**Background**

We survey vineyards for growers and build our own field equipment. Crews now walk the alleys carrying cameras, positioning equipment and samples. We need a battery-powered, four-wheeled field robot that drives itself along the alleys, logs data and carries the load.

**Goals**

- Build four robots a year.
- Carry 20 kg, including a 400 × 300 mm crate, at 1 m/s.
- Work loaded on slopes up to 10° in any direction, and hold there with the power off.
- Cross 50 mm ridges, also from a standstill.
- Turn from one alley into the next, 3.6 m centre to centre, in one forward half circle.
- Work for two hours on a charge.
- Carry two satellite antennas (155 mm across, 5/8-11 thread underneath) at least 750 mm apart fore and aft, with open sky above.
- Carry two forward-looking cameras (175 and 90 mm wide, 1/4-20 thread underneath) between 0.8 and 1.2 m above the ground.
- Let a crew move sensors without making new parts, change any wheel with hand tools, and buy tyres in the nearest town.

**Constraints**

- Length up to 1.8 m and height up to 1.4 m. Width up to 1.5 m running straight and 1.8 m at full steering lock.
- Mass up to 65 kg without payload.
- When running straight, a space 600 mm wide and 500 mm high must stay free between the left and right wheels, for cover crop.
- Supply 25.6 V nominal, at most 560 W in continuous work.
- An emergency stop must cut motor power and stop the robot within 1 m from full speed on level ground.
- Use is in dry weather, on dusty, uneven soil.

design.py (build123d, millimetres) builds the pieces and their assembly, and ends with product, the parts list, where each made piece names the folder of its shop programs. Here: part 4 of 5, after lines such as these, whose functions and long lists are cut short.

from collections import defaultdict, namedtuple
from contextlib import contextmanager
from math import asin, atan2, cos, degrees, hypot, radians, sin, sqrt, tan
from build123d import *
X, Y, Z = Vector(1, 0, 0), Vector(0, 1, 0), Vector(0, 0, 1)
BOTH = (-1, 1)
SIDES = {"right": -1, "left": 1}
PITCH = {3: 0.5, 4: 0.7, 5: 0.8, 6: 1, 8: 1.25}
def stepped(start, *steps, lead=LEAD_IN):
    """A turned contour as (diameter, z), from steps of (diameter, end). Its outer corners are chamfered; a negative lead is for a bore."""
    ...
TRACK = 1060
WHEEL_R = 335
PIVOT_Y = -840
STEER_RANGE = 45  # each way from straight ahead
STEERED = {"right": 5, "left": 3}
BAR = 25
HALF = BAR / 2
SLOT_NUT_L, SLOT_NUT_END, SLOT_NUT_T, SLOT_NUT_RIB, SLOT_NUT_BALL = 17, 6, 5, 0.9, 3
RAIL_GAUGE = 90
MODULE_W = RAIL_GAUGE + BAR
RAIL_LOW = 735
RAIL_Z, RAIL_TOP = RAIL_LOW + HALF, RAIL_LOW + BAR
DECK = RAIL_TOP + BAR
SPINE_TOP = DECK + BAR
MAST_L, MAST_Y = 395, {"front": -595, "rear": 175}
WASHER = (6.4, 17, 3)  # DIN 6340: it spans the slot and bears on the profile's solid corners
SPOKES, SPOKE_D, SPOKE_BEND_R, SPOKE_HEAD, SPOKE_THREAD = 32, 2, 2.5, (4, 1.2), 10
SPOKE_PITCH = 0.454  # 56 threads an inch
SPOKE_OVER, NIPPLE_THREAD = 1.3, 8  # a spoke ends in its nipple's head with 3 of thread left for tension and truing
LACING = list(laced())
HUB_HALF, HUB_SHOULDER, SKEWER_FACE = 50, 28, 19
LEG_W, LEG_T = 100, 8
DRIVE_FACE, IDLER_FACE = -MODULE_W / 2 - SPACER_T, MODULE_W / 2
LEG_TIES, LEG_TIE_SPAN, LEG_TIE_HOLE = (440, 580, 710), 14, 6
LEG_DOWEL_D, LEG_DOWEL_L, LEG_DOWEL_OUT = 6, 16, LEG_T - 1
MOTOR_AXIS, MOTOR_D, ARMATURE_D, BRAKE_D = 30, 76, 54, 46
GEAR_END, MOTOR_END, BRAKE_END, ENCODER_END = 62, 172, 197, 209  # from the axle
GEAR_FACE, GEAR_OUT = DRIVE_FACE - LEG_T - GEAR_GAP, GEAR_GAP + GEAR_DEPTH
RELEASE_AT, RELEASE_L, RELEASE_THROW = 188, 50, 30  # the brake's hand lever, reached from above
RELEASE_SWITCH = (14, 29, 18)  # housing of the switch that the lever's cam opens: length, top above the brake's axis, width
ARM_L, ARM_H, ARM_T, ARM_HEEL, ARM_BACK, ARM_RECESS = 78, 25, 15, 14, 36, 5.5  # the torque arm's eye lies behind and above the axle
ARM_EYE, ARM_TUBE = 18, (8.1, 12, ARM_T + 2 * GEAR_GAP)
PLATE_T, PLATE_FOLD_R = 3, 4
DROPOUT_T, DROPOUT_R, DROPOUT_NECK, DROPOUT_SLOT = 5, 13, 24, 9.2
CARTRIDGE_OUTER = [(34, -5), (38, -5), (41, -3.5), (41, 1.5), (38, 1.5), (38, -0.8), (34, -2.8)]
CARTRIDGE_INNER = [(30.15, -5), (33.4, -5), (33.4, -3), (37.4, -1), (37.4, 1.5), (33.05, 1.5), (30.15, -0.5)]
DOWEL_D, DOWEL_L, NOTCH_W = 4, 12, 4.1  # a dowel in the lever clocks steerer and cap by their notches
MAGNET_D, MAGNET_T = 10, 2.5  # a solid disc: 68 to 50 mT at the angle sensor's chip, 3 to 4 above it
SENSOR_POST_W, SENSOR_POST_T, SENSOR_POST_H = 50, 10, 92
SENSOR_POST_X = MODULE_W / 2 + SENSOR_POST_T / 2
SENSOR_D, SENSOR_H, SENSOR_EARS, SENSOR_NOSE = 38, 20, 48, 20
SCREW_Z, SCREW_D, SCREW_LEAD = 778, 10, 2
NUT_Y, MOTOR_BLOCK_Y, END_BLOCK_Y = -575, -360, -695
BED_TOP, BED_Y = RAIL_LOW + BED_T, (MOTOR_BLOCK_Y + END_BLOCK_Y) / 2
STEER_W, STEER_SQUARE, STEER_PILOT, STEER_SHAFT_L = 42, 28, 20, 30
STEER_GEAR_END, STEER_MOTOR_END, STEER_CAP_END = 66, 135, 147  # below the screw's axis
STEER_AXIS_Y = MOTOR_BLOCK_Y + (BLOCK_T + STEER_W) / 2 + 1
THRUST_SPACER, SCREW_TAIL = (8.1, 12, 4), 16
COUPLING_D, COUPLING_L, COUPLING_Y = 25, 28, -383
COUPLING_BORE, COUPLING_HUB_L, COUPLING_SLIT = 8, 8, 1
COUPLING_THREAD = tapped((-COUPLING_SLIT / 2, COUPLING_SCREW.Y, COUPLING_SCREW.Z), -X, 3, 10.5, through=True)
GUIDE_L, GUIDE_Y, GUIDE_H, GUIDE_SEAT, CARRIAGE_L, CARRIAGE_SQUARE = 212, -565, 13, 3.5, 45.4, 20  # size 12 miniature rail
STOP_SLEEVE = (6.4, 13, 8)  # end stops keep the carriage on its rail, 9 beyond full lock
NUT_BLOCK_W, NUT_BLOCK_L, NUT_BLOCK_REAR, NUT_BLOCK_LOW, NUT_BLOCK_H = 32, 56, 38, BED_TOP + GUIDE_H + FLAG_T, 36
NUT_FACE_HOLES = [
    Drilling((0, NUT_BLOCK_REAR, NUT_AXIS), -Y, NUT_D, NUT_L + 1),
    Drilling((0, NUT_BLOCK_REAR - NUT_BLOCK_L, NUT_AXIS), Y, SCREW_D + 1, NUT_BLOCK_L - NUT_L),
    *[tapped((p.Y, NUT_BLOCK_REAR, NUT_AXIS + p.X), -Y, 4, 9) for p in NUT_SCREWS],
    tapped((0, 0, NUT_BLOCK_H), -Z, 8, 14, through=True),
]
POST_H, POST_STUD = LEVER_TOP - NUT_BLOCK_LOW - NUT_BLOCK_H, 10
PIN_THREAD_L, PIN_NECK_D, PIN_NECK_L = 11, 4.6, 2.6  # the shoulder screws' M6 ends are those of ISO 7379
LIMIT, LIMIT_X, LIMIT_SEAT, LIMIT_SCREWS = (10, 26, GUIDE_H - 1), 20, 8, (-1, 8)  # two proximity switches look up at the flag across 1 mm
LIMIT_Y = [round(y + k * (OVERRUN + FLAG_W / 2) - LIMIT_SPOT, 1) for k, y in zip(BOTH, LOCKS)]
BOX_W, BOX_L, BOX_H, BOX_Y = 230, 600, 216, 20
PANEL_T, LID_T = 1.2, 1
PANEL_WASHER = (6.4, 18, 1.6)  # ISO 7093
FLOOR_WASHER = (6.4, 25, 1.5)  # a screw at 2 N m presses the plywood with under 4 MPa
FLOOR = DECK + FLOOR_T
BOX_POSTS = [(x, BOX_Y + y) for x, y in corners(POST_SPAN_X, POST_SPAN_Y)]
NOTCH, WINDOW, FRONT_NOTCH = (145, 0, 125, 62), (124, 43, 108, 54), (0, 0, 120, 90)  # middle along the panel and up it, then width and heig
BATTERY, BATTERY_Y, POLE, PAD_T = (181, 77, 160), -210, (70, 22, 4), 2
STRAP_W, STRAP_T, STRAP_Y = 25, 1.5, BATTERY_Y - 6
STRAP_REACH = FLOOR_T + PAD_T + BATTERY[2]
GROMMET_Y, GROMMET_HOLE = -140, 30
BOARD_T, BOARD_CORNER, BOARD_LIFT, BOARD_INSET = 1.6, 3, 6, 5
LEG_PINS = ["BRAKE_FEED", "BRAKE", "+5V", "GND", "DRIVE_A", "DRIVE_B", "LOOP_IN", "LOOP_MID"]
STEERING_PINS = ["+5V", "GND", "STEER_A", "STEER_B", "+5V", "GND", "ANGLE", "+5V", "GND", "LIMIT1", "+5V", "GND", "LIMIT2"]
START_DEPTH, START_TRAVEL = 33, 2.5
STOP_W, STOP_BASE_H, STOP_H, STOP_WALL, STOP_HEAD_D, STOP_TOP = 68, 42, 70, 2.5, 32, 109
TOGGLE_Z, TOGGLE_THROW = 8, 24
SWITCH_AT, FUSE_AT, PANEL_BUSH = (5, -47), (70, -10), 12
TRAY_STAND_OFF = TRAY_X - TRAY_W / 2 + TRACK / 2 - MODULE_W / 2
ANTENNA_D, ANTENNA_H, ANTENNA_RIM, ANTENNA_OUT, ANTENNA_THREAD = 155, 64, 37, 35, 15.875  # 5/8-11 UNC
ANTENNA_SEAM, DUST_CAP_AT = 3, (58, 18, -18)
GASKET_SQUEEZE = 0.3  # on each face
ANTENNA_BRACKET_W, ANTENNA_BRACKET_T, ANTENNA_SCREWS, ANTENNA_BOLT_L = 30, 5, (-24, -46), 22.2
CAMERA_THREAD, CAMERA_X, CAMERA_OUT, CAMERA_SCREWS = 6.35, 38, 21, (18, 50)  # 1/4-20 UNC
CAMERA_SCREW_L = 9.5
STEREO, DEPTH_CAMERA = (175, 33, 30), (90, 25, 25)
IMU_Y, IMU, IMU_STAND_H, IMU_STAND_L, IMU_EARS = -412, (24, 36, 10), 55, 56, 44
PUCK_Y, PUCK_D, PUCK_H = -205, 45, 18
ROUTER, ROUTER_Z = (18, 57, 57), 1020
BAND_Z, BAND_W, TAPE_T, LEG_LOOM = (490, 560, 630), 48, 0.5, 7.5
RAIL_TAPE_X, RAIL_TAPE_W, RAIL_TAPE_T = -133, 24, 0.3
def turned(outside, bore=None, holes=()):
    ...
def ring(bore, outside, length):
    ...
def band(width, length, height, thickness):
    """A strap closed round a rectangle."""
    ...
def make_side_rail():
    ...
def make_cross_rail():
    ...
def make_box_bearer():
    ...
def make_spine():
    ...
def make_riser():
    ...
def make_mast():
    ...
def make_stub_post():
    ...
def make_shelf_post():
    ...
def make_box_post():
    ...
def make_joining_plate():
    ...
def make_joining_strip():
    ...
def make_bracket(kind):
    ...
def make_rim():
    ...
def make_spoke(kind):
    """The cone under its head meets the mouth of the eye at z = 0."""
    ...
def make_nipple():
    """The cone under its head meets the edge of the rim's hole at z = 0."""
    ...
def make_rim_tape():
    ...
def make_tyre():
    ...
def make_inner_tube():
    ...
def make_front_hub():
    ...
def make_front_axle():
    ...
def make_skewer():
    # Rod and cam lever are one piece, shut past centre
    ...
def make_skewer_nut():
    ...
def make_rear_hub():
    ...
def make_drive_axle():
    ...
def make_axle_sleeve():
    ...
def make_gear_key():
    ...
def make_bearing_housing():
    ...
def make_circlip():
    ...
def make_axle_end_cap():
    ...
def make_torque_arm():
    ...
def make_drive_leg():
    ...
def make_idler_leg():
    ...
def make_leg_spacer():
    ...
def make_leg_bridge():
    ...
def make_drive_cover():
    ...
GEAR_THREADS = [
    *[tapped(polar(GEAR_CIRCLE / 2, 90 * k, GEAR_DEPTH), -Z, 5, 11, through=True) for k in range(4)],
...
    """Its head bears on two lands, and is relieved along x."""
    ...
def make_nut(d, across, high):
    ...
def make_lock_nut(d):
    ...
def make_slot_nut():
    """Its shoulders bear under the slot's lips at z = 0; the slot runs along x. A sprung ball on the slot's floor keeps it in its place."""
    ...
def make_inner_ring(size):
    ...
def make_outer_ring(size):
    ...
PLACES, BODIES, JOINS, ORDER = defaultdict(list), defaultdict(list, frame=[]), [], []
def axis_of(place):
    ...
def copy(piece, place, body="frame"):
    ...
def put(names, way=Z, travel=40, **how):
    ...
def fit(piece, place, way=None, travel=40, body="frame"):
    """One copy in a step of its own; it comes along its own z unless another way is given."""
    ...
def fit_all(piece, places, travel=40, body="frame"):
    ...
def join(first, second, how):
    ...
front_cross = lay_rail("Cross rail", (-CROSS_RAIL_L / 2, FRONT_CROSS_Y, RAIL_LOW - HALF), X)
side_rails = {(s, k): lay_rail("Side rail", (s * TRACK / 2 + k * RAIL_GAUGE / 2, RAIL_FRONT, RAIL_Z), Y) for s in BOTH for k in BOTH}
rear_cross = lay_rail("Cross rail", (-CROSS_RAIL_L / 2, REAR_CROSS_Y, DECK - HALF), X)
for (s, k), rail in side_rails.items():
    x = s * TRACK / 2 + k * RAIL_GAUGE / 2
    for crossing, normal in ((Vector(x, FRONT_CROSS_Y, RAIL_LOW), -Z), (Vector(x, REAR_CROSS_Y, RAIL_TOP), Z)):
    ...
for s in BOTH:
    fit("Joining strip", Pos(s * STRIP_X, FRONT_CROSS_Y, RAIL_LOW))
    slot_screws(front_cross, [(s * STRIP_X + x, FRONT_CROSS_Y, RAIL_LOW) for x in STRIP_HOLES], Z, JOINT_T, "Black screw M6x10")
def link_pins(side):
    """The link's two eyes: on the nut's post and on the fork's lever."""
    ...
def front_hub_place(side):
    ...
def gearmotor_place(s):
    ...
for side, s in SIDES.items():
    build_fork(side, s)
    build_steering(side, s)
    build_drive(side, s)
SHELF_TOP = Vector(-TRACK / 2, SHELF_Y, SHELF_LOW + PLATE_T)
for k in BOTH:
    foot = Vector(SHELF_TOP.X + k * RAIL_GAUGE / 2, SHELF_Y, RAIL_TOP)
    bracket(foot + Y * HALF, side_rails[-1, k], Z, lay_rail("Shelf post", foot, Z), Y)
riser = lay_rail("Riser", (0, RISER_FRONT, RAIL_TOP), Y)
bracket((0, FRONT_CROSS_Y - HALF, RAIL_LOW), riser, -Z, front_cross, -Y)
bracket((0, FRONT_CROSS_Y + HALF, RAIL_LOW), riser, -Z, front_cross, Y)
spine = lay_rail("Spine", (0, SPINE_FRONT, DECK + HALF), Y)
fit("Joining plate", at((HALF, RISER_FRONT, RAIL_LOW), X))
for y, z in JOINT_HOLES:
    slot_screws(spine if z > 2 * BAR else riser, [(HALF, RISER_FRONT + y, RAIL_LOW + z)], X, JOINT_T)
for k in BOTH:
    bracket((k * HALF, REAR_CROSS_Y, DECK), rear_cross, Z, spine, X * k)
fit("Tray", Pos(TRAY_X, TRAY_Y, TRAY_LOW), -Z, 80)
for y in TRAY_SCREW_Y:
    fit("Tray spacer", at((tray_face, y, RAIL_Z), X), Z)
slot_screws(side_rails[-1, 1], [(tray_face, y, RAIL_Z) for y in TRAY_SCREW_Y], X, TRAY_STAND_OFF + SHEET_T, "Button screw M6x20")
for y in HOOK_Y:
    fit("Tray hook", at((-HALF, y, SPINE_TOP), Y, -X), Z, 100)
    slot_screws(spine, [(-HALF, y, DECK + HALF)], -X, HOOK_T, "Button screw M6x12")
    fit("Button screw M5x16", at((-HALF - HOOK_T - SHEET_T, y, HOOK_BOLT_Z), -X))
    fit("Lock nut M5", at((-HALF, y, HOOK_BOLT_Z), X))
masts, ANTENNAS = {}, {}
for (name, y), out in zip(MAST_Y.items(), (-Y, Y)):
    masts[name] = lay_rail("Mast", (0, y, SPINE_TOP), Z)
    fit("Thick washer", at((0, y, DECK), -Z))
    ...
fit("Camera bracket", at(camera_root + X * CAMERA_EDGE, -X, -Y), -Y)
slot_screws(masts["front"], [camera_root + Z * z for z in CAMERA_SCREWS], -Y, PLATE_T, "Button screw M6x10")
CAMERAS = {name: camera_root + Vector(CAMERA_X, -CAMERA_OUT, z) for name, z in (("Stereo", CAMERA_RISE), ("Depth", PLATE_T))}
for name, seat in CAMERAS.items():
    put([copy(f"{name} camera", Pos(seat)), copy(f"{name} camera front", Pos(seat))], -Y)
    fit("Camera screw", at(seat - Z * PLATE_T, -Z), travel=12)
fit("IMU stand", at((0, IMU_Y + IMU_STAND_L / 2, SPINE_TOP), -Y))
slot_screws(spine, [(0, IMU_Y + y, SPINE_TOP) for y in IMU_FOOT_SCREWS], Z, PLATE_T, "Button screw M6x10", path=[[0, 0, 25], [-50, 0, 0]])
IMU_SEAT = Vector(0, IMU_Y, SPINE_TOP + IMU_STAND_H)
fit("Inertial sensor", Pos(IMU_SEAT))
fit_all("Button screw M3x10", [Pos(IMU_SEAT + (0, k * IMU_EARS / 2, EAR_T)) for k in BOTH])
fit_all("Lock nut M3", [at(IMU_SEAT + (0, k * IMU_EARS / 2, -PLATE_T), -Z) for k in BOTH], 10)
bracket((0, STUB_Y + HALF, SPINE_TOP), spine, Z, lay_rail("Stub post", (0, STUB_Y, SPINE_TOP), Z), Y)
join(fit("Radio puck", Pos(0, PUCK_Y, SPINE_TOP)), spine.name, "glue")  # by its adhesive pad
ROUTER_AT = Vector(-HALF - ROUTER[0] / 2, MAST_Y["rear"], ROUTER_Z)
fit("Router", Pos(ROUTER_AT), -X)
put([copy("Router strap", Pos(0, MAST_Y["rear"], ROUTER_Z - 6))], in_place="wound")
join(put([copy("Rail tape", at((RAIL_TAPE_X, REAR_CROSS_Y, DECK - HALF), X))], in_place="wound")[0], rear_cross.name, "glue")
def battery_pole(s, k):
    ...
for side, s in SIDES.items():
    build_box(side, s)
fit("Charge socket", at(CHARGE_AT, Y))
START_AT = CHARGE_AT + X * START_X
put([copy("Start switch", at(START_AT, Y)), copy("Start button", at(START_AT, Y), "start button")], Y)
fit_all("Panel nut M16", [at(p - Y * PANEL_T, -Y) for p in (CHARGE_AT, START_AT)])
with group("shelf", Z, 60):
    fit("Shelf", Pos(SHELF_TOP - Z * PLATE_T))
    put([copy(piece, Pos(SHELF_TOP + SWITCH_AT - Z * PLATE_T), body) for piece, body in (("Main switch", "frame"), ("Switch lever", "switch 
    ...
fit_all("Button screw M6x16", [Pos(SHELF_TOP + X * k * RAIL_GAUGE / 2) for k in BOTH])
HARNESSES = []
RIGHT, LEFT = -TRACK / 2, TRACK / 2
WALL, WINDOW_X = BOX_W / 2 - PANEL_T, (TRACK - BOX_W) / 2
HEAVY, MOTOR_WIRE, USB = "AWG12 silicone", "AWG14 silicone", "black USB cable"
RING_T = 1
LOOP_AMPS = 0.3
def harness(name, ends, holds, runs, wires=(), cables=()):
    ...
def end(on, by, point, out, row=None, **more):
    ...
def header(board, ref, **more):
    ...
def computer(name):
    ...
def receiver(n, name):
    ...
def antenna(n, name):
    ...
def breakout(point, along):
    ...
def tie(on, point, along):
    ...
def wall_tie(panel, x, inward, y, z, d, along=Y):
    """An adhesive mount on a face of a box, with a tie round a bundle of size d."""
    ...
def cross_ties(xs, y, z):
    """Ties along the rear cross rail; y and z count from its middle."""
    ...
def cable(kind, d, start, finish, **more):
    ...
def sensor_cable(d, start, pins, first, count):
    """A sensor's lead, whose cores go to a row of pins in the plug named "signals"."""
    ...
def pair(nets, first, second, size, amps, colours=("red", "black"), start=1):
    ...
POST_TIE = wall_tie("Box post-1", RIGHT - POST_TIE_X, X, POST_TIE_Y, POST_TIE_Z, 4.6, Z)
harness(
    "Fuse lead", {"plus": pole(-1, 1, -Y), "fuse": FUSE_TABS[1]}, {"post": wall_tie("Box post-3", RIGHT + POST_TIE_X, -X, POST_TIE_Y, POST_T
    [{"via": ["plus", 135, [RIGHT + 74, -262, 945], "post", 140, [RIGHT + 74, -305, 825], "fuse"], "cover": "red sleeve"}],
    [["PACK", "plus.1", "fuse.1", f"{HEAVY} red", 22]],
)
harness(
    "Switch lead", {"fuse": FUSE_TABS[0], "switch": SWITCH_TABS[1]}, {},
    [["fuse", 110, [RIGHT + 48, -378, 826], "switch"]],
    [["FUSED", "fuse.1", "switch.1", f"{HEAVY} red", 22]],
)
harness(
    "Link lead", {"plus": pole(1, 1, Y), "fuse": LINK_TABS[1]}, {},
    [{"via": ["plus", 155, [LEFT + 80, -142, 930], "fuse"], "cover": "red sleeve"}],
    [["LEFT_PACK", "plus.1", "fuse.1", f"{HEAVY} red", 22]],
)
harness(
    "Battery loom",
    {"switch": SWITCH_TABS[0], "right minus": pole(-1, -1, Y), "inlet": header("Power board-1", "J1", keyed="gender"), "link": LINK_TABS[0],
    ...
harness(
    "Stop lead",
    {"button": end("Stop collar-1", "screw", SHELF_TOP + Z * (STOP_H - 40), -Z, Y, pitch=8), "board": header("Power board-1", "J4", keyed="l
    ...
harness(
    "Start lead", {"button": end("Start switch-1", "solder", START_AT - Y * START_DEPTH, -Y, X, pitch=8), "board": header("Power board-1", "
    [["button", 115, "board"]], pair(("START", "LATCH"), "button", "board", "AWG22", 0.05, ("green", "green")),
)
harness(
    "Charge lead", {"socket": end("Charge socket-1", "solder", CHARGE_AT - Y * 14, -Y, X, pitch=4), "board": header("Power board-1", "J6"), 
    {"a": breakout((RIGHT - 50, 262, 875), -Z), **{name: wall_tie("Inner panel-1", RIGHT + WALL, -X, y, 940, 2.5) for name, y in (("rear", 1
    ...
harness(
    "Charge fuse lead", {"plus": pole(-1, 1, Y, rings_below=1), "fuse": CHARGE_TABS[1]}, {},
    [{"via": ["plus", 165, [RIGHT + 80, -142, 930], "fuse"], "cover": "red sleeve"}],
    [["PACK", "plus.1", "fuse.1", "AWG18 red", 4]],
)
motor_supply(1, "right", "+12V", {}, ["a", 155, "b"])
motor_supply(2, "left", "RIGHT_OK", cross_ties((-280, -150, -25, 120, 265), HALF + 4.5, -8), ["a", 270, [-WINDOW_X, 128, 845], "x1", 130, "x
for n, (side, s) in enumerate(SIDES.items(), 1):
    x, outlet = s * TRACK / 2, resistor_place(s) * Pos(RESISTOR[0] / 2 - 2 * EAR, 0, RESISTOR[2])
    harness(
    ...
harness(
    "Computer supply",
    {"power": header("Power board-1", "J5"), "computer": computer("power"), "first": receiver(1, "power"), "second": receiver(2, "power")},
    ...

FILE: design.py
# ---- Wheel motors and steering
for n, (side, s) in enumerate(SIDES.items(), 1):
    x, board = s * TRACK / 2, f"Drive board-{n}"
    motor, on_leg = x + GEAR_FACE - MOTOR_AXIS, x + DRIVE_FACE - LEG_T - LEG_LOOM / 2
    holds = {f"t{k}": tie(f"Drive leg-{n}", (on_leg - 2.5, 0, z), Z) for k, z in enumerate(LEG_TIES, 1)}
    if s < 0:
        climb = ["a", 110, "t1", 145, "t2", 135, "t3", 390, [x - 105, 45, 765], [x - 140, 115, 790], [x - WALL, 150, 810], [x - 70, 100, 840], "b"]
    else:
        del holds["t2"]
        holds.update({f"tape {k}": {"by": f"Leg tape-{k}", "after": f"Leg tape-{k}", **breakout((on_leg, 0, z), Z)} for k, z in enumerate(BAND_Z, 1)})
        climb = ["a", 110, "t1", 52, "tape 1", 75, "tape 2", 75, "tape 3", 85, "t3", 320, [x - 130, 5, 775], [x - 148, 45, 835], [x - WALL, 84, 850], "b"]
    harness(
        f"{side.title()} leg loom",
        {
            "motor": end(f"Drive motor-{n}", "lead", (motor, 10 - MOTOR_END, WHEEL_R + MOTOR_D / 2), Z, X, pitch=5),
            "brake": end(f"Drive brake-{n}", "lead", (motor, -RELEASE_AT, WHEEL_R + RELEASE_SWITCH[1]), Z, X, pitch=3),
            "encoder": end(f"Drive encoder-{n}", "lead", (motor, 6 - ENCODER_END, WHEEL_R + 15), Z),
            "bridge": header(board, "J2", keyed="gender"), "signals": header(board, "J4"),
        },
        {"a": breakout((x - 90, -85, 400), Y), **holds, "b": breakout((x - 60, 25, 865), -Y)},
        [["motor", 96, "a"], ["brake", 125, "a"], ["encoder", 150, "a"], {"via": climb, "cover": "ties"}, ["b", 75, "bridge"], ["b", 90, "signals"]],
        pair(("DRIVE_M1", "DRIVE_M2"), "motor", "bridge", "AWG16 silicone", 8) + pair(LEG_PINS[:2], "brake", "signals", "AWG22", 0.4)
        + [[*link, "AWG22 black", LOOP_AMPS] for link in (("LOOP_IN", "signals.7", "brake.3"), ("BRAKE_SET", "brake.4", "motor.3"), ("LOOP_MID", "motor.4", "signals.8"))],
        [sensor_cable(3.5, "encoder", LEG_PINS, 3, 4)],
    )

    rail, under, back = side_rails[s, -s].name, x - s * RAIL_GAUGE / 2, STEER_AXIS_Y + STEER_W / 2
    harness(
        f"{side.title()} steering loom",
        {
            "angle": end(f"Angle sensor-{n}", "lead", (x - s * SENSOR_D / 2, PIVOT_Y, 843), -X * s),
            **{f"limit {k}": end(f"Limit switch-{2 * n + k - 2}", "lead", (x - s * LIMIT_X, y + 13, BED_TOP + 4), Y) for k, y in enumerate(LIMIT_Y, 1)},
            "motor": end(f"Steering motor-{n}", "lead", (x, back, SCREW_Z - STEER_MOTOR_END + 7), Y, X, pitch=3),
            "encoder": end(f"Steering encoder-{n}", "lead", (x, back, SCREW_Z - STEER_CAP_END + 6), Y),
            "bridge": header(board, "J3"), "signals": header(board, "J5"),
        },
        {
            "post": tie(f"Sensor post-{n}", (x - s * (SENSOR_POST_X + SENSOR_POST_T / 2 + 2), PIVOT_Y, 790), Z),
            "t1": tie(rail, (x - s * (MODULE_W / 2 + 2), -735, RAIL_Z), Y),
            **{name: tie(rail, (under, y, RAIL_LOW - drop), Y) for name, y, drop in (("t2", -530, 3), ("t3", -420, 3), ("t4", -205, 4.5))},
            **{name: breakout((under, y, RAIL_LOW - 7), Y) for name, y in (("a", -570), ("b", -375), ("c", -235))},
            "d": breakout((x, GROMMET_Y, 825), Z),
        },
        [
            ["angle", 110, [x - s * 75, PIVOT_Y, 832], "post", 140, [x - s * 74, PIVOT_Y + 22, 752], "t1", 180, [x - s * 62, -660, 728], "a", 42, "t2", 115, "t3", 47, "b", 145, "c", 31, "t4", 160, [x - s * 15, -155, 738], [x, GROMMET_Y, DECK], "d"],
            ["limit 1", 100, [x - s * 28.5, LIMIT_Y[0] + 32, 742], [x - s * 29, LIMIT_Y[0] + 50, 727], "a"], ["limit 2", 95, [x - s * 28.5, LIMIT_Y[1] + 32, 742], [x - s * 29, LIMIT_Y[1] + 50, 727], "b"],
            ["motor", 130, "c"], ["encoder", 140, "c"], ["d", 65, "bridge"], ["d", 61, "signals"],
        ],
        pair(("STEER_M1", "STEER_M2"), "motor", "bridge", "AWG18 silicone", 2.1),
        [sensor_cable(d, name, STEERING_PINS, first, count) for d, name, first, count in ((3.5, "encoder", 1, 4), (3, "angle", 5, 3), (2.6, "limit 1", 8, 3), (2.6, "limit 2", 11, 3))],
    )

# ---- Data and antennas
harness(
    "Right USB", {"board": header("Drive board-1", "J6"), "computer": computer("right")},
    {"notch": wall_tie("Box floor-1", RIGHT - 92, Z, 172, FLOOR, 4, -X), "floor": wall_tie("Box floor-1", RIGHT - 60, -Z, 220, DECK, 4), **cross_ties((-390, -200, -70, 80, 230), HALF + 2.5, 9.5)},
    [
        ["board", 335, [RIGHT + 55, 30, 885], [RIGHT - 20, 140, 815], "notch"],
        {"via": ["notch", 361, [RIGHT - 138, 180, 770], [RIGHT - 135, 245, 700], [RIGHT - 120, 325, 735], [RIGHT - 75, 280, 775], "floor"], "dressed": True},  # the spare length, bent by hand into a hanging loop
        ["floor", 290, [RIGHT, 110, 775], "x1", 210, "x2", 135, "x3", 155, "x4", 155, "x5", 325, [WINDOW_X, 168, 828], "computer"],
    ],
    cables=[cable(USB, 4, "board", "computer", amps=0.1)],
)
harness(
    "Left USB", {"board": header("Drive board-2", "J6"), "computer": computer("left")}, {},
    [["board", 295, [LEFT + 40, 30, 895], [LEFT - 40, 115, 865], "computer"]], cables=[cable(USB, 4, "board", "computer", amps=0.1)],
)
harness("First receiver USB", {"receiver": receiver(1, "data"), "computer": computer("rtk1")}, {}, [["receiver", 210, [LEFT - 62, 110, 812], "computer"]], cables=[cable(USB, 3, "receiver", "computer", amps=0.1)])
harness("Second receiver USB", {"receiver": receiver(2, "data"), "computer": computer("rtk2")}, {}, [["receiver", 105, [LEFT - 40, 130, 811], "computer"]], cables=[cable(USB, 3, "receiver", "computer", amps=0.1)])
harness(
    "Spine loom",
    {
        "antenna": antenna(1, "front"),
        "stereo": end("Stereo camera-1", "lead", CAMERAS["Stereo"] + (55, STEREO[1] / 2, STEREO[2] / 2), Y),
        "depth": end("Depth camera-1", "USB-C", CAMERAS["Depth"] + (DEPTH_CAMERA[0] / 2, 0, DEPTH_CAMERA[2] / 2), X, Y),
        "imu": end("Inertial sensor-1", "USB-C", IMU_SEAT + (IMU[0] / 2, 0, IMU[2] / 2), X, Y),
        "puck": end("Radio puck-1", "lead", (0, PUCK_Y + PUCK_D / 2, SPINE_TOP + 5), Y),
        **{f"{name} port": computer(name) for name in ("stereo", "depth", "imu")}, "receiver": receiver(1, "antenna"), "radio": receiver(1, "radio"),
    },
    {
        **{name: tie(masts["front"].name, (HALF + off, MAST_Y["front"], z), Z) for name, off, z in (("m1", 2, 1095), ("m2", 2, 1040), ("m3", 4.5, 850))},
        **{name: tie(spine.name, (HALF + 5, y, DECK + HALF), Y) for name, y in (("s1", -490), ("s2", -365), ("s3", -270), ("s4", -150), ("s5", -40))},
        "a": breakout((18, -595, 892), -Z), "b": breakout((18, -320, 798), Y), "c": breakout((18, -90, 798), Y),
        **cross_ties((135, 310), -HALF - 3, HALF + 3), "d": breakout((WINDOW_X - 5, 100, 822), X),
    },
    [
        ["antenna", 155, [20, -635, 1150], "m1", 285, [22, -570, 1050], [20, -535, 1090], [26, -570, 1125], [28, -598, 1090], "m2", 155, "a", 43, "m3", 135, "s1", 130, "s2", 46, "b", 52, "s3", 125, "s4", 62, "c", 52, "s5", 170, "x1", 182, "x2", 125, "d"],
        ["stereo", 170, [70, -570, 965], "a"], ["depth", 185, [130, -600, 935], [70, -580, 925], "a"], ["imu", 155, [62, -390, 840], "b"], ["puck", 110, "c"],
        ["d", 150, [LEFT - 72, 155, 820], "stereo port"], ["d", 170, [LEFT - 74, 165, 816], "depth port"], ["d", 190, [LEFT - 84, 185, 812], "imu port"],
        ["d", 185, [LEFT - 60, 45, 805], "receiver"], ["d", 170, [LEFT - 45, 62, 805], "radio"],
    ],
    cables=[
        cable("coax", 3, "antenna", "receiver"), cable("coax", 3, "puck", "radio"),
        *[cable(USB, 4, name, f"{name} port", amps=amps) for name, amps in (("stereo", 0.4), ("depth", 0.7), ("imu", 0.1))],
    ],
)

harness(
    "Rear mast loom",
    {
        "antenna": antenna(2, "rear"), "lan": end("Router-1", "RJ45", ROUTER_AT + (0, 10, -ROUTER[2] / 2), -Z, Y), "power": end("Router-1", "micro USB", ROUTER_AT + (0, -12, -ROUTER[2] / 2), -Z, Y),
        "receiver": receiver(2, "antenna"), "lan port": computer("lan"), "power port": computer("router"),
    },
    {
        "m1": tie(masts["rear"].name, (0, MAST_Y["rear"] + HALF + 2, 1090), Z), "m2": tie(masts["rear"].name, (-HALF - 5, MAST_Y["rear"], 862), Z),
        "a": breakout((-18, MAST_Y["rear"], 905), -Z), **cross_ties((205,), 6, HALF + 4.5), "b": breakout((WINDOW_X - 5, 152, 820), X),
    },
    [
        ["antenna", 125, "m1", 205, [2, 203, 1014], [-15, 198, 955], "a", 44, "m2", 370, [-24, 180, 795], [10, 180, 760], [85, 145, 775], [145, 92, 800], "x1", 235, "b"], ["lan", 68, "a"], ["power", 70, "a"],
        ["b", 175, [LEFT - 45, 100, 802], "receiver"], ["b", 170, [LEFT - 75, 215, 832], "lan port"], ["b", 150, [LEFT - 66, 200, 838], "power port"],
    ],
    cables=[cable("coax", 3, "antenna", "receiver"), cable("yellow Cat6", 5, "lan", "lan port"), cable(USB, 3, "power", "power port", amps=0.4)],
)
for loom in HARNESSES:
    loom["after"] = f"Tie mount-{len(PLACES['Tie mount'])}"

# ---- Last of all: tape over the left leg's loom, the batteries' nuts, and the lids
for z in BAND_Z:
    join(put([copy("Leg tape", Pos(LEFT + DRIVE_FACE - LEG_T, 0, z))], in_place="wound")[0], "Drive leg-2", "glue")
put([copy("Stop lid", Pos(SHELF_TOP)), copy("Stop collar", Pos(SHELF_TOP)), copy("Stop button", Pos(SHELF_TOP), "stop button")])
for s in BOTH:
    fit_all("Lock nut M5", [Pos(battery_pole(s, k) + Z * RING_T * (2 if s < 0 < k else 1)) for k in BOTH])  # on the ring terminals
    fit("Box lid", Pos(s * TRACK / 2, BOX_Y, FLOOR + BOX_H))
    fit_all("Thumb screw", [Pos(s * TRACK / 2 + u, v, FLOOR + BOX_H + LID_T) for u, v in BOX_POSTS if u * (v - BOX_Y) * s > 0])

# ======== Parts list

ALUMINIUM, PROFILE, SHEET = "aluminium 6061-T6", "aluminium 6063-T6", "aluminium 5052-H32"
SHAFT_STEEL, SHEET_STEEL = "steel C45", "mild steel S235"
DRIVE_RATIO, BRAKE_TORQUE = 100, 0.3
# The brakes hold the loaded robot on 10 degrees without the gears' friction. In a stop the armatures take half their torque, so the front wheels stay down.
DRIVE_UNIT = (
    f"DC motor {MOTOR_D} x {MOTOR_END - GEAR_END}, 24 V 150 W continuous, class F with thermal cut-out, with right-angle planetary gearbox {DRIVE_RATIO}:1, hollow shaft 14, "
    f"spring brake {BRAKE_TORQUE} N m with latching hand release and its interlock contact, and encoder"
)
STEERING_UNIT = "right-angle gear motor 42 mm, 24 V 40 W, 1700 rpm, 0.2 N m, encoder"
SCREW_SET = f"ball screw and nut {SCREW_D} x {SCREW_LEAD}, 2.4 kN, greased, with wipers, ends machined"
COUPLING = f"flexible Oldham coupling {COUPLING_D} x {COUPLING_L}, clamp hubs, bores {COUPLING_BORE} and {COUPLING_BORE}, 2 N m, for 2 mm offset and 3 degrees"
GUIDE = f"profile rail and carriage miniature 12, long, cut to {GUIDE_L}"
CARTRIDGE = "angular contact ball bearing 30.15 x 41 x 6.5, sealed headset cartridge"
TYRE = "pneumatic bicycle tyre 54-559 with inner tube"
FRONT_HUB_UNIT = f"bicycle front hub 100 mm, {SPOKES} holes, sealed ball bearings, hollow axle"
SPOKE = "bicycle spoke 14G x 258, J-bend, stainless, black"
AXLE_BEARING = "self-aligning ball bearing 2203-2RS, 17 x 40 x 16, sealed"
ARM_BUSH = "bonded rubber bush 8 x 18 x 15, inner tube 25 long"
START_UNIT = "sealed panel push button M16, momentary, 1 NO, 3 A, solder tags"
ISOLATOR = "toggle switch M12, on-off, 35 A 32 V DC"
STOP_STATION = "emergency stop station 68 x 68 x 70, latching, 1 NC"
ANTENNA = "GNSS survey antenna 155 mm, 5/8-11 mount"
STEREO_UNIT, DEPTH_UNIT = "stereo camera 175 x 33 x 30, USB 5 V 2 W", "depth camera 90 x 25 x 25, USB 5 V 3.5 W"


def made(folder, material, finish="aluminium", **more):
    return {"folder": folder, "material": material, "finish": finish, **more}


def bought(name, material, finish, grams, **more):
    return {"bought": name, "material": material, "finish": finish, "grams": grams, **more}


def thread(male, d, start, end, pitch=None):
    return {"male": male, "d": d, "pitch": pitch or PITCH[d], "from": [0, 0, start], "to": [0, 0, end]}


def threads_of(holes):
    return [{**thread(False, h.tap, 0, 0), "from": list(h.at), "to": list(h.along * h.tap_depth + h.at)} for h in holes]


POLE_THREADS = [{**thread(True, 5, 0, 0), "from": [k * POLE[0], POLE[1], BATTERY[2] + POLE[2]], "to": [k * POLE[0], POLE[1], BATTERY[2] + 13]} for k in BOTH]


def spoke_thread(kind):
    head, bed, way = next(row[1:] for row in LACING if row[0] == kind)
    tip = bed + way * SPOKE_OVER
    return {**thread(True, SPOKE_D, 0, 0, SPOKE_PITCH), "from": list(head.to_local_coords(tip)), "to": list(head.to_local_coords(tip - way * SPOKE_THREAD))}


def copies(piece, shape):
    return [Compound(shape.wrapped.Moved(place.wrapped)) for place in PLACES[piece]]


def hinge(name, on, moves, point, axis, **more):
    return {"name": name, "type": "hinge", "on": on, "moves": moves, "at": list(point), "axis": list(axis), **more}


def steer(left, right):
    """Joint values for front wheels that stand at these angles from straight ahead."""
    return {"left steering": left - STEERED["left"], "right steering": right - STEERED["right"]}


JOINTS, LOOPS, COUPLES, DRIVES = [], [], [], []
for n, (side, s) in enumerate(SIDES.items(), 1):
    x, hub, (post, eye) = s * TRACK / 2, front_hub_place(side), link_pins(side)
    JOINTS += [
        hinge(f"{side} drive", "frame", f"{side} rear wheel", (x, 0, WHEEL_R), X),
        hinge(f"{side} armature", "frame", f"{side} armature", (x + GEAR_FACE - MOTOR_AXIS, -GEAR_END, WHEEL_R), Y),
        hinge(f"{side} brake release", "frame", f"{side} release lever", (gearmotor_place(s) * Pos(RELEASE_PIVOT)).position, -X, range=[0, RELEASE_THROW], holds_by=[f"Release lever-{n}", f"Drive brake-{n}"]),
        hinge(f"{side} steering", "frame", f"{side} fork", (x, PIVOT_Y, RAIL_TOP), Z, range=[k * STEER_RANGE - STEERED[side] for k in BOTH]),
        hinge(f"{side} front wheel", f"{side} fork", f"{side} front wheel", hub.position, axis_of(hub)),
        hinge(f"{side} link", f"{side} fork", f"{side} link", eye, Z),
        {"name": f"{side} nut", "type": "slide", "on": "frame", "moves": f"{side} nut", "at": [x, post.Y, NUT_BLOCK_LOW], "axis": list(Y)},
        hinge(f"{side} ball screw", "frame", f"{side} ball screw", (x, END_BLOCK_Y, SCREW_Z), Y),
    ]
    LOOPS += [{"between": [f"{side} link", f"{side} nut"], "at": list(post), "axis": list(Z)}]
    COUPLES += [
        {"follows": f"{side} armature", "drive": f"{side} drive", "ratio": DRIVE_RATIO, "between": [f"Drive armature-{n}", f"Drive output-{n}"], "unit": True},
        {"follows": f"{side} ball screw", "drive": f"{side} nut", "ratio": -360 / SCREW_LEAD, "between": [f"Ball screw-{n}", f"Ball nut-{n}"], "unit": True},
    ]
    DRIVES += [
        {"joint": f"{side} drive", "by": [f"Drive motor-{n}", f"Drive armature-{n}"], "rated": 30, "peak": 35, "speed": 180, "brake": True},  # 0.48 N m x 100 x 0.65 at 8 A; the peak, at 9 A, is less than lifts the front wheels
        {"joint": f"{side} steering", "by": [f"Steering gearbox-{n}", f"Steering shaft-{n}"], "rated": 10, "peak": 20, "speed": 30},  # at the worst lock these take 184 and 368 N at the nut, 0.065 and 0.13 N m at the screw; the motor turns the screw but is listed at the fork
    ]
JOINTS.append({"name": "stop button", "type": "slide", "on": "frame", "moves": "stop button", "at": list(SHELF_TOP + Z * STOP_TOP), "axis": list(-Z), "range": [0, 4], "holds_by": ["Stop button-1", "Stop collar-1"]})  # it latches and is freed by a twist, which the slide leaves out
JOINTS.append({"name": "start button", "type": "slide", "on": "frame", "moves": "start button", "at": list(START_AT), "axis": list(-Y), "range": [0, START_TRAVEL], "holds_by": ["Start button-1", "Start switch-1"]})
JOINTS.append(hinge("main switch", "frame", "switch lever", SHELF_TOP + SWITCH_AT + Z * (TOGGLE_Z - PLATE_T), Y, range=[0, TOGGLE_THROW], holds_by=["Switch lever-1", "Main switch-1"]))


if __name__ == "__main__":
    assembly = Compound(children=[
        *copies("Side rail", make_side_rail()),  # Side rail
        *copies("Cross rail", make_cross_rail()),  # Cross rail
        *copies("Box bearer", make_box_bearer()),  # Box bearer
        *copies("Spine", make_spine()),  # Spine
        *copies("Riser", make_riser()),  # Riser
        *copies("Mast", make_mast()),  # Mast
        *copies("Stub post", make_stub_post()),  # Stub post
        *copies("Shelf post", make_shelf_post()),  # Shelf post
        *copies("Box post", make_box_post()),  # Box post
        *copies("Joining plate", make_joining_plate()),  # Joining plate
        *copies("Joining strip", make_joining_strip()),  # Joining strip
        *copies("Drive leg", make_drive_leg()),  # Drive leg
        *copies("Idler leg", make_idler_leg()),  # Idler leg
        *copies("Leg spacer", make_leg_spacer()),  # Leg spacer
        *copies("Leg bridge", make_leg_bridge()),  # Leg bridge
        *copies("Bearing housing", make_bearing_housing()),  # Bearing housing
        *copies("Axle end cap", make_axle_end_cap()),  # Axle end cap
        *copies("Torque arm", make_torque_arm()),  # Torque arm
        *copies("Head block", make_head_block()),  # Head block
        *copies("Steering lever", make_steering_lever()),  # Steering lever
        *copies("Top cap", make_top_cap()),  # Top cap
        *copies("Magnet carrier", make_magnet_carrier()),  # Magnet carrier
        *copies("Sensor post", make_sensor_post()),  # Sensor post
        *copies("Motor block", make_motor_block()),  # Motor block
        *copies("End block", make_end_block()),  # End block
        *copies("Guide bed", make_guide_bed()),  # Guide bed
        *copies("Steering link", make_steering_link()),  # Steering link
        *copies("Drive cover", make_drive_cover()),  # Drive cover
        *copies("Sensor plate", make_sensor_plate()),  # Sensor plate
        *copies("Bearing retainer", make_bearing_retainer()),  # Bearing retainer
        *copies("Outer panel", make_outer_panel()),  # Outer panel
        *copies("Inner panel", make_inner_panel()),  # Inner panel
        *copies("Front panel", make_front_panel()),  # Front panel
        *copies("Half panel", make_half_panel()),  # Half panel
        *copies("Rear panel", make_rear_panel()),  # Rear panel
        *copies("Socket panel", make_socket_panel()),  # Socket panel
        *copies("Box lid", make_box_lid()),  # Box lid
        *copies("Shelf", make_shelf()),  # Shelf
        *copies("Tray", make_tray()),  # Tray
        *copies("Antenna bracket", make_antenna_bracket()),  # Antenna bracket
        *copies("Camera bracket", make_camera_bracket()),  # Camera bracket
        *copies("IMU stand", make_imu_stand()),  # IMU stand
        *copies("Rear hub", make_rear_hub()),  # Rear hub
        *copies("Nut block", make_nut_block()),  # Nut block
        *copies("Link post", make_link_post()),  # Link post
        *copies("Drive axle", make_drive_axle()),  # Drive axle
        *copies("Axle sleeve", make_axle_sleeve()),  # Axle sleeve
        *copies("Limit flag", make_limit_flag()),  # Limit flag
        *copies("Box floor", make_box_floor()),  # Box floor
        *copies("Battery pad", make_battery_pad()),  # Battery pad
        *copies("Tray hook", make_tray_hook()),  # Tray hook
        *copies("Drive board", make_drive_board()),  # Drive board
        *copies("Power board", make_power_board()),  # Power board
        *copies("Tyre", make_tyre()),  # Tyre
        *copies("Inner tube", make_inner_tube()),  # Inner tube
        *copies("Rim", make_rim()),  # Rim
        *copies("Rim tape", make_rim_tape()),  # Rim tape
        *copies("Inner spoke", make_spoke("Inner")),  # Inner spoke
        *copies("Outer spoke", make_spoke("Outer")),  # Outer spoke
        *copies("Front hub", make_front_hub()),  # Front hub
        *copies("Front axle", make_front_axle()),  # Front axle
        *copies("Fork", make_fork()),  # Fork
        *copies("Headset cup", make_headset_cup()),  # Headset cup
        *copies("Headset cover", make_headset_cover()),  # Headset cover
        *copies("Crown race", make_crown_race()),  # Crown race
        *copies("Nipple", make_nipple()),  # Nipple
        *copies("Skewer", make_skewer()),  # Skewer
        *copies("Skewer nut", make_skewer_nut()),  # Skewer nut
        *copies("Axle bearing outer ring", make_outer_ring("2203")),  # Axle bearing outer ring
        *copies("Axle bearing inner ring", make_inner_ring("2203")),  # Axle bearing inner ring
        *copies("Circlip", make_circlip()),  # Circlip
        *copies("Thrust bearing outer ring", make_outer_ring("608")),  # Thrust bearing outer ring
        *copies("Thrust bearing inner ring", make_inner_ring("608")),  # Thrust bearing inner ring
        *copies("Headset outer ring", turned(CARTRIDGE_OUTER, [])),  # Headset outer ring
        *copies("Headset inner ring", turned(CARTRIDGE_INNER, [])),  # Headset inner ring
        *copies("Compression ring", make_compression_ring()),  # Compression ring
        *copies("Star nut", make_star_nut()),  # Star nut
        *copies("Disc magnet", make_disc_magnet()),  # Disc magnet
        *copies("Angle sensor", make_angle_sensor()),  # Angle sensor
        *copies("Gear key", make_gear_key()),  # Gear key
        *copies("Drive gearbox", make_drive_gearbox()),  # Drive gearbox
        *copies("Drive output", make_drive_output()),  # Drive output
        *copies("Drive motor", make_drive_motor()),  # Drive motor
        *copies("Drive armature", make_drive_armature()),  # Drive armature
        *copies("Drive brake", make_drive_brake()),  # Drive brake
        *copies("Drive encoder", make_drive_encoder()),  # Drive encoder
        *copies("Release lever", make_release_lever()),  # Release lever
        *copies("Arm bush", ring(ARM_TUBE[1], ARM_EYE, ARM_T)),  # Arm bush
        *copies("Arm bush tube", ring(*ARM_TUBE)),  # Arm bush tube
        *copies("Steering gearbox", make_steering_gearbox()),  # Steering gearbox
        *copies("Steering motor", make_steering_motor()),  # Steering motor
        *copies("Steering encoder", make_steering_encoder()),  # Steering encoder
        *copies("Steering shaft", make_steering_shaft()),  # Steering shaft
        *copies("Ball screw", make_ball_screw()),  # Ball screw
        *copies("Ball nut", make_ball_nut()),  # Ball nut
        *copies("Spacer ring", ring(*THRUST_SPACER)),  # Spacer ring
        *copies("Coupling hub", make_coupling_hub()),  # Coupling hub
        *copies("Coupling disc", make_coupling_disc()),  # Coupling disc
        *copies("Guide rail", make_guide_rail()),  # Guide rail
        *copies("Guide carriage", make_guide_carriage()),  # Guide carriage
        *copies("Limit switch", make_limit_switch()),  # Limit switch
        *copies("Link bush", make_link_bush()),  # Link bush
        *copies("Shoulder screw", make_shoulder_screw()),  # Shoulder screw
        *copies("Corner bracket", make_bracket("Corner bracket")),  # Corner bracket
        *copies("Mast gusset", make_bracket("Mast gusset")),  # Mast gusset
        *copies("Slot nut", make_slot_nut()),  # Slot nut
        *copies("Tray spacer", ring(6.4, 13, TRAY_STAND_OFF)),  # Tray spacer
        *copies("Thick washer", ring(*WASHER)),  # Thick washer
        *copies("Floor washer", ring(*FLOOR_WASHER)),  # Floor washer
        *copies("Panel washer", ring(*PANEL_WASHER)),  # Panel washer
        *copies("Stop sleeve", ring(*STOP_SLEEVE)),  # Stop sleeve
        *copies("Board spacer", ring(3.2, 7, BOARD_LIFT)),  # Board spacer
        *copies("Battery", make_battery()),  # Battery
        *copies("Battery strap", band(BATTERY[0], STRAP_REACH, STRAP_W, STRAP_T)),  # Battery strap
        *copies("Router strap", make_router_strap()),  # Router strap
        *copies("Leg tape", make_leg_tape()),  # Leg tape
        *copies("Rail tape", band(BAR, BAR, RAIL_TAPE_W, RAIL_TAPE_T)),  # Rail tape
        *copies("Tie mount", make_tie_mount()),  # Tie mount
        *copies("Link fuse", make_fuse_block()),  # Link fuse
        *copies("Charge fuse", make_fuse_block()),  # Charge fuse
        *copies("Braking resistor", make_braking_resistor()),  # Braking resistor
        *copies("Window trim", make_edge_trim(WINDOW)),  # Window trim
        *copies("Notch trim", make_edge_trim(NOTCH)),  # Notch trim
        *copies("Lead grommet", make_lead_grommet()),  # Lead grommet
        *copies("Grommet", make_grommet()),  # Grommet
        *copies("Computer", make_computer()),  # Computer
        *copies("Receiver", make_receiver()),  # Receiver
        *copies("Charge socket", make_charge_socket()),  # Charge socket
        *copies("Start switch", make_start_switch()),  # Start switch
        *copies("Start button", make_start_button()),  # Start button
        *copies("Panel nut M16", make_nut(16, 19, 3)),  # Panel nut M16
        *copies("Panel nut M12", make_nut(PANEL_BUSH, 15, 2.5)),  # Panel nut M12
        *copies("Main switch", make_main_switch()),  # Main switch
        *copies("Switch lever", make_switch_lever()),  # Switch lever
        *copies("Fuse holder", make_fuse_holder()),  # Fuse holder
        *copies("Stop base", make_stop_base()),  # Stop base
        *copies("Stop lid", make_stop_lid()),  # Stop lid
        *copies("Stop collar", make_stop_collar()),  # Stop collar
        *copies("Stop button", make_stop_button()),  # Stop button
        *copies("Antenna base", make_antenna_base()),  # Antenna base
        *copies("Antenna dome", make_antenna_dome()),  # Antenna dome
        *copies("Antenna gasket", ring(ANTENNA_D - 2 * ANTENNA_SEAM, ANTENNA_D + 1, ANTENNA_SEAM + 2 * GASKET_SQUEEZE)),  # Antenna gasket
        *copies("Dust cap", make_dust_cap()),  # Dust cap
        *copies("Antenna bolt", make_antenna_bolt()),  # Antenna bolt
        *copies("Stereo camera", make_camera(STEREO)),  # Stereo camera
        *copies("Stereo camera front", make_camera_front(STEREO, (-60, 60))),  # Stereo camera front
        *copies("Depth camera", make_camera(DEPTH_CAMERA)),  # Depth camera
        *copies("Depth camera front", make_camera_front(DEPTH_CAMERA, (-32, -11, 18, 32))),  # Depth camera front
        *copies("Camera screw", make_camera_screw()),  # Camera screw
        *copies("Inertial sensor", make_inertial_sensor()),  # Inertial sensor
        *copies("Radio puck", make_radio_puck()),  # Radio puck
        *copies("Router", make_router()),  # Router
        *copies("Thumb screw", make_thumb_screw()),  # Thumb screw
        *copies("Black screw M6x10", make_button_screw(6, 10)),  # Black screw M6x10
        *copies("Black screw M6x12", make_button_screw(6, 12)),  # Black screw M6x12
        *copies("Button screw M3x6", make_button_screw(3, 6)),  # Button screw M3x6
        *copies("Button screw M3x10", make_button_screw(3, 10)),  # Button screw M3x10
        *copies("Button screw M3x14", make_button_screw(3, 14)),  # Button screw M3x14
        *copies("Button screw M4x6", make_button_screw(4, 6)),  # Button screw M4x6
        *copies("Button screw M4x10", make_button_screw(4, 10)),  # Button screw M4x10
        *copies("Button screw M5x10", make_button_screw(5, 10)),  # Button screw M5x10
        *copies("Button screw M5x16", make_button_screw(5, 16)),  # Button screw M5x16
        *copies("Button screw M6x10", make_button_screw(6, 10)),  # Button screw M6x10
        *copies("Button screw M6x12", make_button_screw(6, 12)),  # Button screw M6x12
        *copies("Button screw M6x14", make_button_screw(6, 14)),  # Button screw M6x14
        *copies("Button screw M6x16", make_button_screw(6, 16)),  # Button screw M6x16
        *copies("Button screw M6x20", make_button_screw(6, 20)),  # Button screw M6x20
        *copies("Button screw M6x35", make_button_screw(6, 35)),  # Button screw M6x35
        *copies("Button screw M6x40", make_button_screw(6, 40)),  # Button screw M6x40
        *copies("Cap screw M3x10", make_cap_screw(3, 10)),  # Cap screw M3x10
        *copies("Cap screw M3x35", make_cap_screw(3, 35)),  # Cap screw M3x35

        *copies("Cap screw M4x10", make_cap_screw(4, 10)),  # Cap screw M4x10
        *copies("Cap screw M4x12", make_cap_screw(4, 12)),  # Cap screw M4x12
        *copies("Cap screw M5x16", make_cap_screw(5, 16)),  # Cap screw M5x16
        *copies("Cap screw M5x30", make_cap_screw(5, 30)),  # Cap screw M5x30
        *copies("Cap screw M5x35", make_cap_screw(5, 35)),  # Cap screw M5x35
        *copies("Cap screw M6x25", make_cap_screw(6, 25)),  # Cap screw M6x25
        *copies("Cap screw M6x35", make_cap_screw(6, 35)),  # Cap screw M6x35
        *copies("Cap screw M6x40", make_cap_screw(6, 40)),  # Cap screw M6x40
        *copies("Cap screw M8x45", make_cap_screw(8, 45)),  # Cap screw M8x45
        *copies("Countersunk screw M3x10", make_countersunk_screw(3, 10)),  # Countersunk screw M3x10
        *copies("Countersunk screw M4x20", make_countersunk_screw(4, 20)),  # Countersunk screw M4x20
        *copies("Tapping screw 2.9x16", make_tapping_screw(16)),  # Tapping screw 2.9x16
        *copies("Tapping screw 2.9x9.5", make_tapping_screw(9.5)),  # Tapping screw 2.9x9.5
        *copies("Lock nut M3", make_lock_nut(3)),  # Lock nut M3
        *copies("Lock nut M5", make_lock_nut(5)),  # Lock nut M5
        *copies("Lock nut M6", make_lock_nut(6)),  # Lock nut M6
        *copies("Lock nut M8", make_lock_nut(8)),  # Lock nut M8
        *copies("Dowel", turned(stepped(0, (DOWEL_D, DOWEL_L), lead=0.4))),  # Dowel
        *copies("Leg dowel", turned(stepped(0, (LEG_DOWEL_D, LEG_DOWEL_L), lead=0.6))),  # Leg dowel
        *copies("Diamond pin", make_diamond_pin()),  # Diamond pin
    ])

    product = {
        "name": "Four-wheeled vineyard research robot",
        "yearly": 4,
        "pieces": {
            "Side rail": made("side_rail", PROFILE),
            "Cross rail": made("cross_rail", PROFILE),
            "Box bearer": made("box_bearer", PROFILE),
            "Spine": made("spine", PROFILE),
            "Riser": made("riser", PROFILE),
            "Mast": made("mast", PROFILE),
            "Stub post": made("stub_post", PROFILE),
            "Shelf post": made("shelf_post", PROFILE),
            "Box post": made("box_post", PROFILE),
            "Joining plate": made("joining_plate", ALUMINIUM),
            "Joining strip": made("joining_strip", ALUMINIUM),
            "Drive leg": made("drive_leg", ALUMINIUM),
            "Idler leg": made("idler_leg", ALUMINIUM),
            "Leg spacer": made("leg_spacer", ALUMINIUM),
            "Leg bridge": made("leg_bridge", ALUMINIUM),
            "Bearing housing": made("bearing_housing", ALUMINIUM),
            "Axle end cap": made("axle_end_cap", ALUMINIUM),
            "Torque arm": made("torque_arm", ALUMINIUM),
            "Head block": made("head_block", ALUMINIUM),
            "Steering lever": made("steering_lever", ALUMINIUM),
            "Top cap": made("top_cap", ALUMINIUM),
            "Magnet carrier": made("magnet_carrier", ALUMINIUM),
            "Sensor post": made("sensor_post", ALUMINIUM),
            "Motor block": made("motor_block", ALUMINIUM),
            "End block": made("end_block", ALUMINIUM),
            "Guide bed": made("guide_bed", ALUMINIUM),
            "Steering link": made("steering_link", ALUMINIUM),
            "Drive cover": made("drive_cover", SHEET),
            "Sensor plate": made("sensor_plate", SHEET),
            "Bearing retainer": made("bearing_retainer", SHEET),
            "Outer panel": made("outer_panel", SHEET),
            "Inner panel": made("inner_panel", SHEET),
            "Front panel": made("front_panel", SHEET),
            "Half panel": made("half_panel", SHEET),
            "Rear panel": made("rear_panel", SHEET),
            "Socket panel": made("socket_panel", SHEET),
            "Box lid": made("box_lid", SHEET),
            "Shelf": made("shelf", SHEET),
            "Tray": made("tray", SHEET),
            "Antenna bracket": made("antenna_bracket", SHEET),
            "Camera bracket": made("camera_bracket", SHEET),
            "IMU stand": made("imu_stand", SHEET),
            "Rear hub": made("rear_hub", ALUMINIUM, "black anodised"),
            "Nut block": made("nut_block", ALUMINIUM, "black anodised", threads=threads_of(NUT_FACE_HOLES[-1:])),
            "Link post": made("link_post", SHAFT_STEEL, "zinc steel", threads=[thread(True, 8, -2, -POST_STUD)]),
            "Drive axle": made("drive_axle", SHAFT_STEEL, "zinc steel"),
            "Axle sleeve": made("axle_sleeve", SHAFT_STEEL, "zinc steel"),
            "Limit flag": made("limit_flag", SHEET_STEEL, "zinc steel"),
            "Box floor": made("box_floor", "plywood", "plywood"),
            "Battery pad": made("battery_pad", "rubber EPDM", "black rubber"),
            "Tray hook": made("tray_hook", "PETG", "white plastic"),
            "Drive board": made("drive_board", "FR4", "green"),
            "Power board": made("power_board", "FR4", "green"),
            "Tyre": bought(TYRE, "rubber", "black rubber", 850),
            "Inner tube": bought(TYRE, "rubber", "black rubber", 190),
            "Rim": bought(f"bicycle rim 559 x 22, double wall, sleeved joint, {SPOKES} holes", PROFILE, "black anodised", 610),
            "Rim tape": bought("adhesive cloth rim tape 18 wide, for a 559 rim", "fabric", "white fabric", 15),
            "Inner spoke": bought(f"{SPOKE}, head out", "stainless steel 304", "blackened steel", 6.6, flexible=True, threads=[spoke_thread("Inner")]),
            "Outer spoke": bought(f"{SPOKE}, head in", "stainless steel 304", "blackened steel", 6.6, flexible=True, threads=[spoke_thread("Outer")]),
            "Front hub": bought(FRONT_HUB_UNIT, ALUMINIUM, "black anodised", 185),
            "Front axle": bought(FRONT_HUB_UNIT, "steel", "black anodised", 90),
            "Fork": bought("rigid bicycle fork 26 inch to ISO 4210, chromoly, butted 1 1/8 inch steerer, dropouts with lips", "alloy steel 25CrMo4", "#26282b paint", 1000),
            "Headset cup": bought("headset cup ZS44", ALUMINIUM, "black anodised", 10),
            "Headset cover": bought("headset top cover 1 1/8 inch", ALUMINIUM, "black anodised", 8),
            "Crown race": bought("headset crown race 1 1/8 inch, seat 30", "steel", "zinc steel", 14),
            "Nipple": bought("spoke nipple 14G x 12", "brass", "blackened steel", 1, threads=[thread(False, SPOKE_D, 2 - NIPPLE_THREAD, 2, SPOKE_PITCH)]),
            "Skewer": bought("quick-release skewer 5 x 100", "steel", "blackened steel", 55, threads=[thread(True, 5, HUB_HALF, HUB_HALF + DROPOUT_T + 12)]),
            "Skewer nut": bought("quick-release nut M5", "aluminium", "black anodised", 8, threads=[thread(False, 5, 0, 15)]),
            "Axle bearing outer ring": bought(AXLE_BEARING, "bearing steel", "ground steel", 68),
            "Axle bearing inner ring": bought(AXLE_BEARING, "bearing steel", "ground steel", 21),
            "Circlip": bought("bore circlip DIN 472 40 x 1.75, groove 42.5 x 1.85", "spring steel", "blackened steel", 5, flexible=True),
            "Thrust bearing outer ring": {"bought": "BEARING 608"},
            "Thrust bearing inner ring": {"bought": "BEARING 608"},
            "Headset outer ring": bought(CARTRIDGE, "bearing steel", "ground steel", 12),
            "Headset inner ring": bought(CARTRIDGE, "bearing steel", "ground steel", 10),
            "Compression ring": bought("headset compression ring 1 1/8 inch, split", "aluminium", "aluminium", 2),
            "Star nut": bought("star nut for a 1 1/8 inch steerer, M6", "spring steel", "zinc steel", 9, threads=[thread(False, 6, 0, -12)]),
            "Disc magnet": bought(f"disc magnet {MAGNET_D} x {MAGNET_T}, N35, magnetised across", "neodymium", "nickel plated", 1.5),
            "Angle sensor": bought("contactless absolute angle sensor 5 V, 38 mm, IP67, with lead", "aluminium", "#8fa3b5 paint", 45),
            "Gear key": bought("parallel key DIN6885 A 5 x 5 x 32, steel C45", "steel C45", "steel", 6),
            "Drive gearbox": bought(DRIVE_UNIT, "aluminium", "aluminium", 890, threads=threads_of(GEAR_THREADS)),
            "Drive output": bought(DRIVE_UNIT, "steel", "steel", 300),
            "Drive motor": bought(DRIVE_UNIT, "steel", "zinc steel", 1050),
            "Drive armature": bought(DRIVE_UNIT, "steel", "copper", 850),
            "Drive brake": bought(DRIVE_UNIT, "steel", "blackened steel", 220),
            "Drive encoder": bought(DRIVE_UNIT, "PA6", "black plastic", 15),
            "Release lever": bought(DRIVE_UNIT, "steel", "zinc steel", 18),
            "Arm bush": bought(ARM_BUSH, "rubber NR", "black rubber", 2.5),
            "Arm bush tube": bought(ARM_BUSH, "steel", "zinc steel", 12),
            "Steering gearbox": bought(STEERING_UNIT, "steel", "zinc steel", 300, threads=threads_of(STEER_THREADS)),
            "Steering motor": bought(STEERING_UNIT, "steel", "zinc steel", 340),
            "Steering encoder": bought(STEERING_UNIT, "PA6", "black plastic", 20),
            "Steering shaft": bought(STEERING_UNIT, "steel", "steel", 23),
            "Ball screw": bought(SCREW_SET, "bearing steel", "ground steel", 180, threads=[thread(True, 8, -SCREW_TAIL, -1)]),
            "Ball nut": bought(SCREW_SET, "bearing steel", "blackened steel", 49),
            "Spacer ring": bought("spacer sleeve 8.1 x 12 x 4, hardened steel", "steel", "blackened steel", 2),
            "Coupling hub": bought(COUPLING, "aluminium", "black anodised", 9.4, threads=threads_of([COUPLING_THREAD])),
            "Coupling disc": bought(COUPLING, "acetal (POM)", "black plastic", 4.5),
            "Guide rail": bought(GUIDE, "bearing steel", "ground steel", 143),
            "Guide carriage": bought(GUIDE, "bearing steel", "ground steel", 54, threads=threads_of(CARRIAGE_THREADS)),
            "Limit switch": bought("inductive proximity sensor 26 x 10 x 12, top sensing, flush, 2 mm, NPN, 5 to 30 V, with lead", "PBT", "black plastic", 6),
            "Link bush": bought("flanged plain bush 8 x 10 x 5.5, flange 15, plastic", "filled pa6 with solid lubricant", "dark grey plastic", 0.37),
            "Shoulder screw": bought(f"shoulder screw 8 x 6, M6 x {PIN_THREAD_L}, 12.9", "alloy steel 12.9", "blackened steel", 9, threads=[thread(True, 6, -PIN_NECK_L, -PIN_THREAD_L)]),
            "Corner bracket": bought("die-cast corner bracket 24 x 24 for profile 25", "aluminium", "aluminium", 11),
            "Mast gusset": bought("die-cast corner bracket 50 x 50 for profile 25", "aluminium", "aluminium", 32),
            "Slot nut": bought("T-slot nut for profile, slot 6, M6, drop-in with ball, steel", "mild steel", "zinc steel", 6.1, threads=[thread(False, 6, SLOT_NUT_RIB, -SLOT_NUT_T)]),
            "Tray spacer": bought("aluminium spacer 6.4 x 13 x 12", "aluminium", "aluminium", 3),
            "Thick washer": bought("thick washer DIN6340 6.4 x 17 x 3, steel", "steel", "zinc steel", 4.6),
            "Floor washer": bought("large or penny washer M6, 25 x 1.5, zinc steel", "mild steel", "zinc steel", 5.4),
            "Panel washer": bought("large or penny washer ISO7093 M6, 18 x 1.6, zinc steel", "mild steel", "zinc steel", 2.79),
            "Stop sleeve": bought("spacer sleeve 6.4 x 13 x 8, steel", "steel", "zinc steel", 6.3),
            "Board spacer": bought("nylon spacer sleeve 3.2 x 7 x 6", "PA6", "white plastic", 0.2),
            "Battery": bought("LiFePO4 battery 12.8 V 20 Ah, with 30 A protection board and thermistor", "ABS", "#8a3424 plastic", 2700, threads=POLE_THREADS),
            "Battery strap": bought("hook-and-loop webbing strap 25 x 800", "fabric", "black fabric", 18),
            "Router strap": bought("adhesive cloth tape 12 wide", "fabric", "#b3202a fabric", 3),
            "Leg tape": bought("adhesive cloth tape 48 wide", "fabric", "#e8561c fabric", 5),
            "Rail tape": bought("adhesive cloth tape 24 wide", "fabric", "#b3202a fabric", 1),
            "Tie mount": bought("self-adhesive cable tie mount 19 x 19", "PA6", "white plastic", 1),
            "Link fuse": bought("blade fuse block with fuse 30 A 32 V, tabs 6.3", "PA6", "black plastic", 14),
            "Charge fuse": bought("blade fuse block with fuse 5 A 32 V, tabs 6.3", "PA6", "black plastic", 14),
            "Braking resistor": bought("aluminium-housed braking resistor 4.7 ohm, 50 W on a panel, with thermal cut-out and leads", "aluminium", "aluminium", 90),
            "Window trim": bought(f"rubber edge trim for {PANEL_T} mm sheet, cut to 320", "rubber EPDM", "black rubber", 4),
            "Notch trim": bought(f"rubber edge trim for {PANEL_T} mm sheet, cut to 185", "rubber EPDM", "black rubber", 2),
            "Lead grommet": bought("rubber grommet for a 7 mm hole, bore 3", "rubber EPDM", "black rubber", 0.4),
            "Grommet": bought("rubber grommet for a 30 mm hole in 9 mm board", "rubber EPDM", "black rubber", 4),
            "Computer": bought("fanless mini computer 19 V 35 W, with 8 USB ports and Ethernet", "aluminium", "black anodised", 800),
            "Receiver": bought("RTK satellite receiver with correction radio, 12 V 3 W", "aluminium", "black anodised", 110),
            "Charge socket": bought("circular panel socket GX16, 3 pins, 7 A", "zinc", "nickel plated", 14, threads=[thread(True, 16, 0, -12, 1)]),
            "Start switch": bought(START_UNIT, "stainless steel 304", "stainless steel", 13.7, threads=[thread(True, 16, 0, -15, 1)]),
            "Start button": bought(START_UNIT, "stainless steel 304", "stainless steel", 2.3),
            "Panel nut M16": bought("panel nut M16 x 1", "brass", "nickel plated", 3, threads=[thread(False, 16, 0, 3, 1)]),
            "Panel nut M12": bought("panel nut M12 x 1", "brass", "nickel plated", 2, threads=[thread(False, PANEL_BUSH, 0, 2.5, 1)]),
            "Main switch": bought(ISOLATOR, "bakelite", "black plastic", 28, threads=[thread(True, PANEL_BUSH, 0, 10, 1)]),
            "Switch lever": bought(ISOLATOR, "brass", "chrome", 2.8),
            "Fuse holder": bought("panel fuse holder with fuse 6.3 x 32, 30 A 32 V", "bakelite", "black plastic", 12, threads=[thread(True, PANEL_BUSH, 0, -34, 1)]),
            "Stop base": bought(STOP_STATION, "ABS", "black plastic", 70),
            "Stop lid": bought(STOP_STATION, "ABS", "#e8a90c plastic", 40),
            "Stop collar": bought(STOP_STATION, "PA6", "black plastic", 35),
            "Stop button": bought(STOP_STATION, "PA6", "red plastic", 14),
            "Antenna base": bought(ANTENNA, "aluminium", "white paint", 260, threads=[thread(False, ANTENNA_THREAD, 0, 20, 25.4 / 11)]),
            "Antenna dome": bought(ANTENNA, "ASA", "white plastic", 140),
            "Antenna gasket": bought(ANTENNA, "rubber EPDM", "#2c3a55 rubber", 6),
            "Dust cap": bought(ANTENNA, "rubber EPDM", "black rubber", 1.4),
            "Antenna bolt": bought("hexagon bolt 5/8-11 UNC x 7/8 inch", "steel", "zinc steel", 69, threads=[thread(True, ANTENNA_THREAD, 0, -ANTENNA_BOLT_L, 25.4 / 11)]),
            "Stereo camera": bought(STEREO_UNIT, "aluminium", "aluminium", 145, threads=[thread(False, CAMERA_THREAD, 0, 8, 1.27)]),
            "Stereo camera front": bought(STEREO_UNIT, "PC", "black plastic", 14),
            "Depth camera": bought(DEPTH_UNIT, "aluminium", "aluminium", 66, threads=[thread(False, CAMERA_THREAD, 0, 8, 1.27)]),
            "Depth camera front": bought(DEPTH_UNIT, "PC", "black plastic", 6),
            "Camera screw": bought("camera thumb screw 1/4-20 UNC x 3/8 inch", "steel", "blackened steel", 12, threads=[thread(True, CAMERA_THREAD, 0, -CAMERA_SCREW_L, 1.27)]),
            "Inertial sensor": bought("inertial sensor, nine axes, USB 5 V", "ABS", "#1e73d8 plastic", 18),
            "Radio puck": bought("puck antenna 915 MHz, self-adhesive, with lead", "ABS", "#27406b plastic", 35),
            "Router": bought("pocket wireless router 5 V 2 W", "ABS", "#b9dcf2 plastic", 40),
            "Thumb screw": bought("thumb screw M6 x 12, with collar, head 20", "stainless steel 303", "stainless steel", 16, threads=[thread(True, 6, 0, -12)]),
            "Black screw M6x10": {"bought": "ISO7380 M6x10", "finish": "blackened steel"},
            "Black screw M6x12": {"bought": "ISO7380 M6x12", "finish": "blackened steel"},
            "Button screw M3x6": {"bought": "ISO7380 M3x6"},
            "Button screw M3x10": {"bought": "ISO7380 M3x10"},
            "Button screw M3x14": {"bought": "ISO7380 M3x14"},
            "Button screw M4x6": {"bought": "ISO7380 M4x6"},
            "Button screw M4x10": {"bought": "ISO7380 M4x10"},
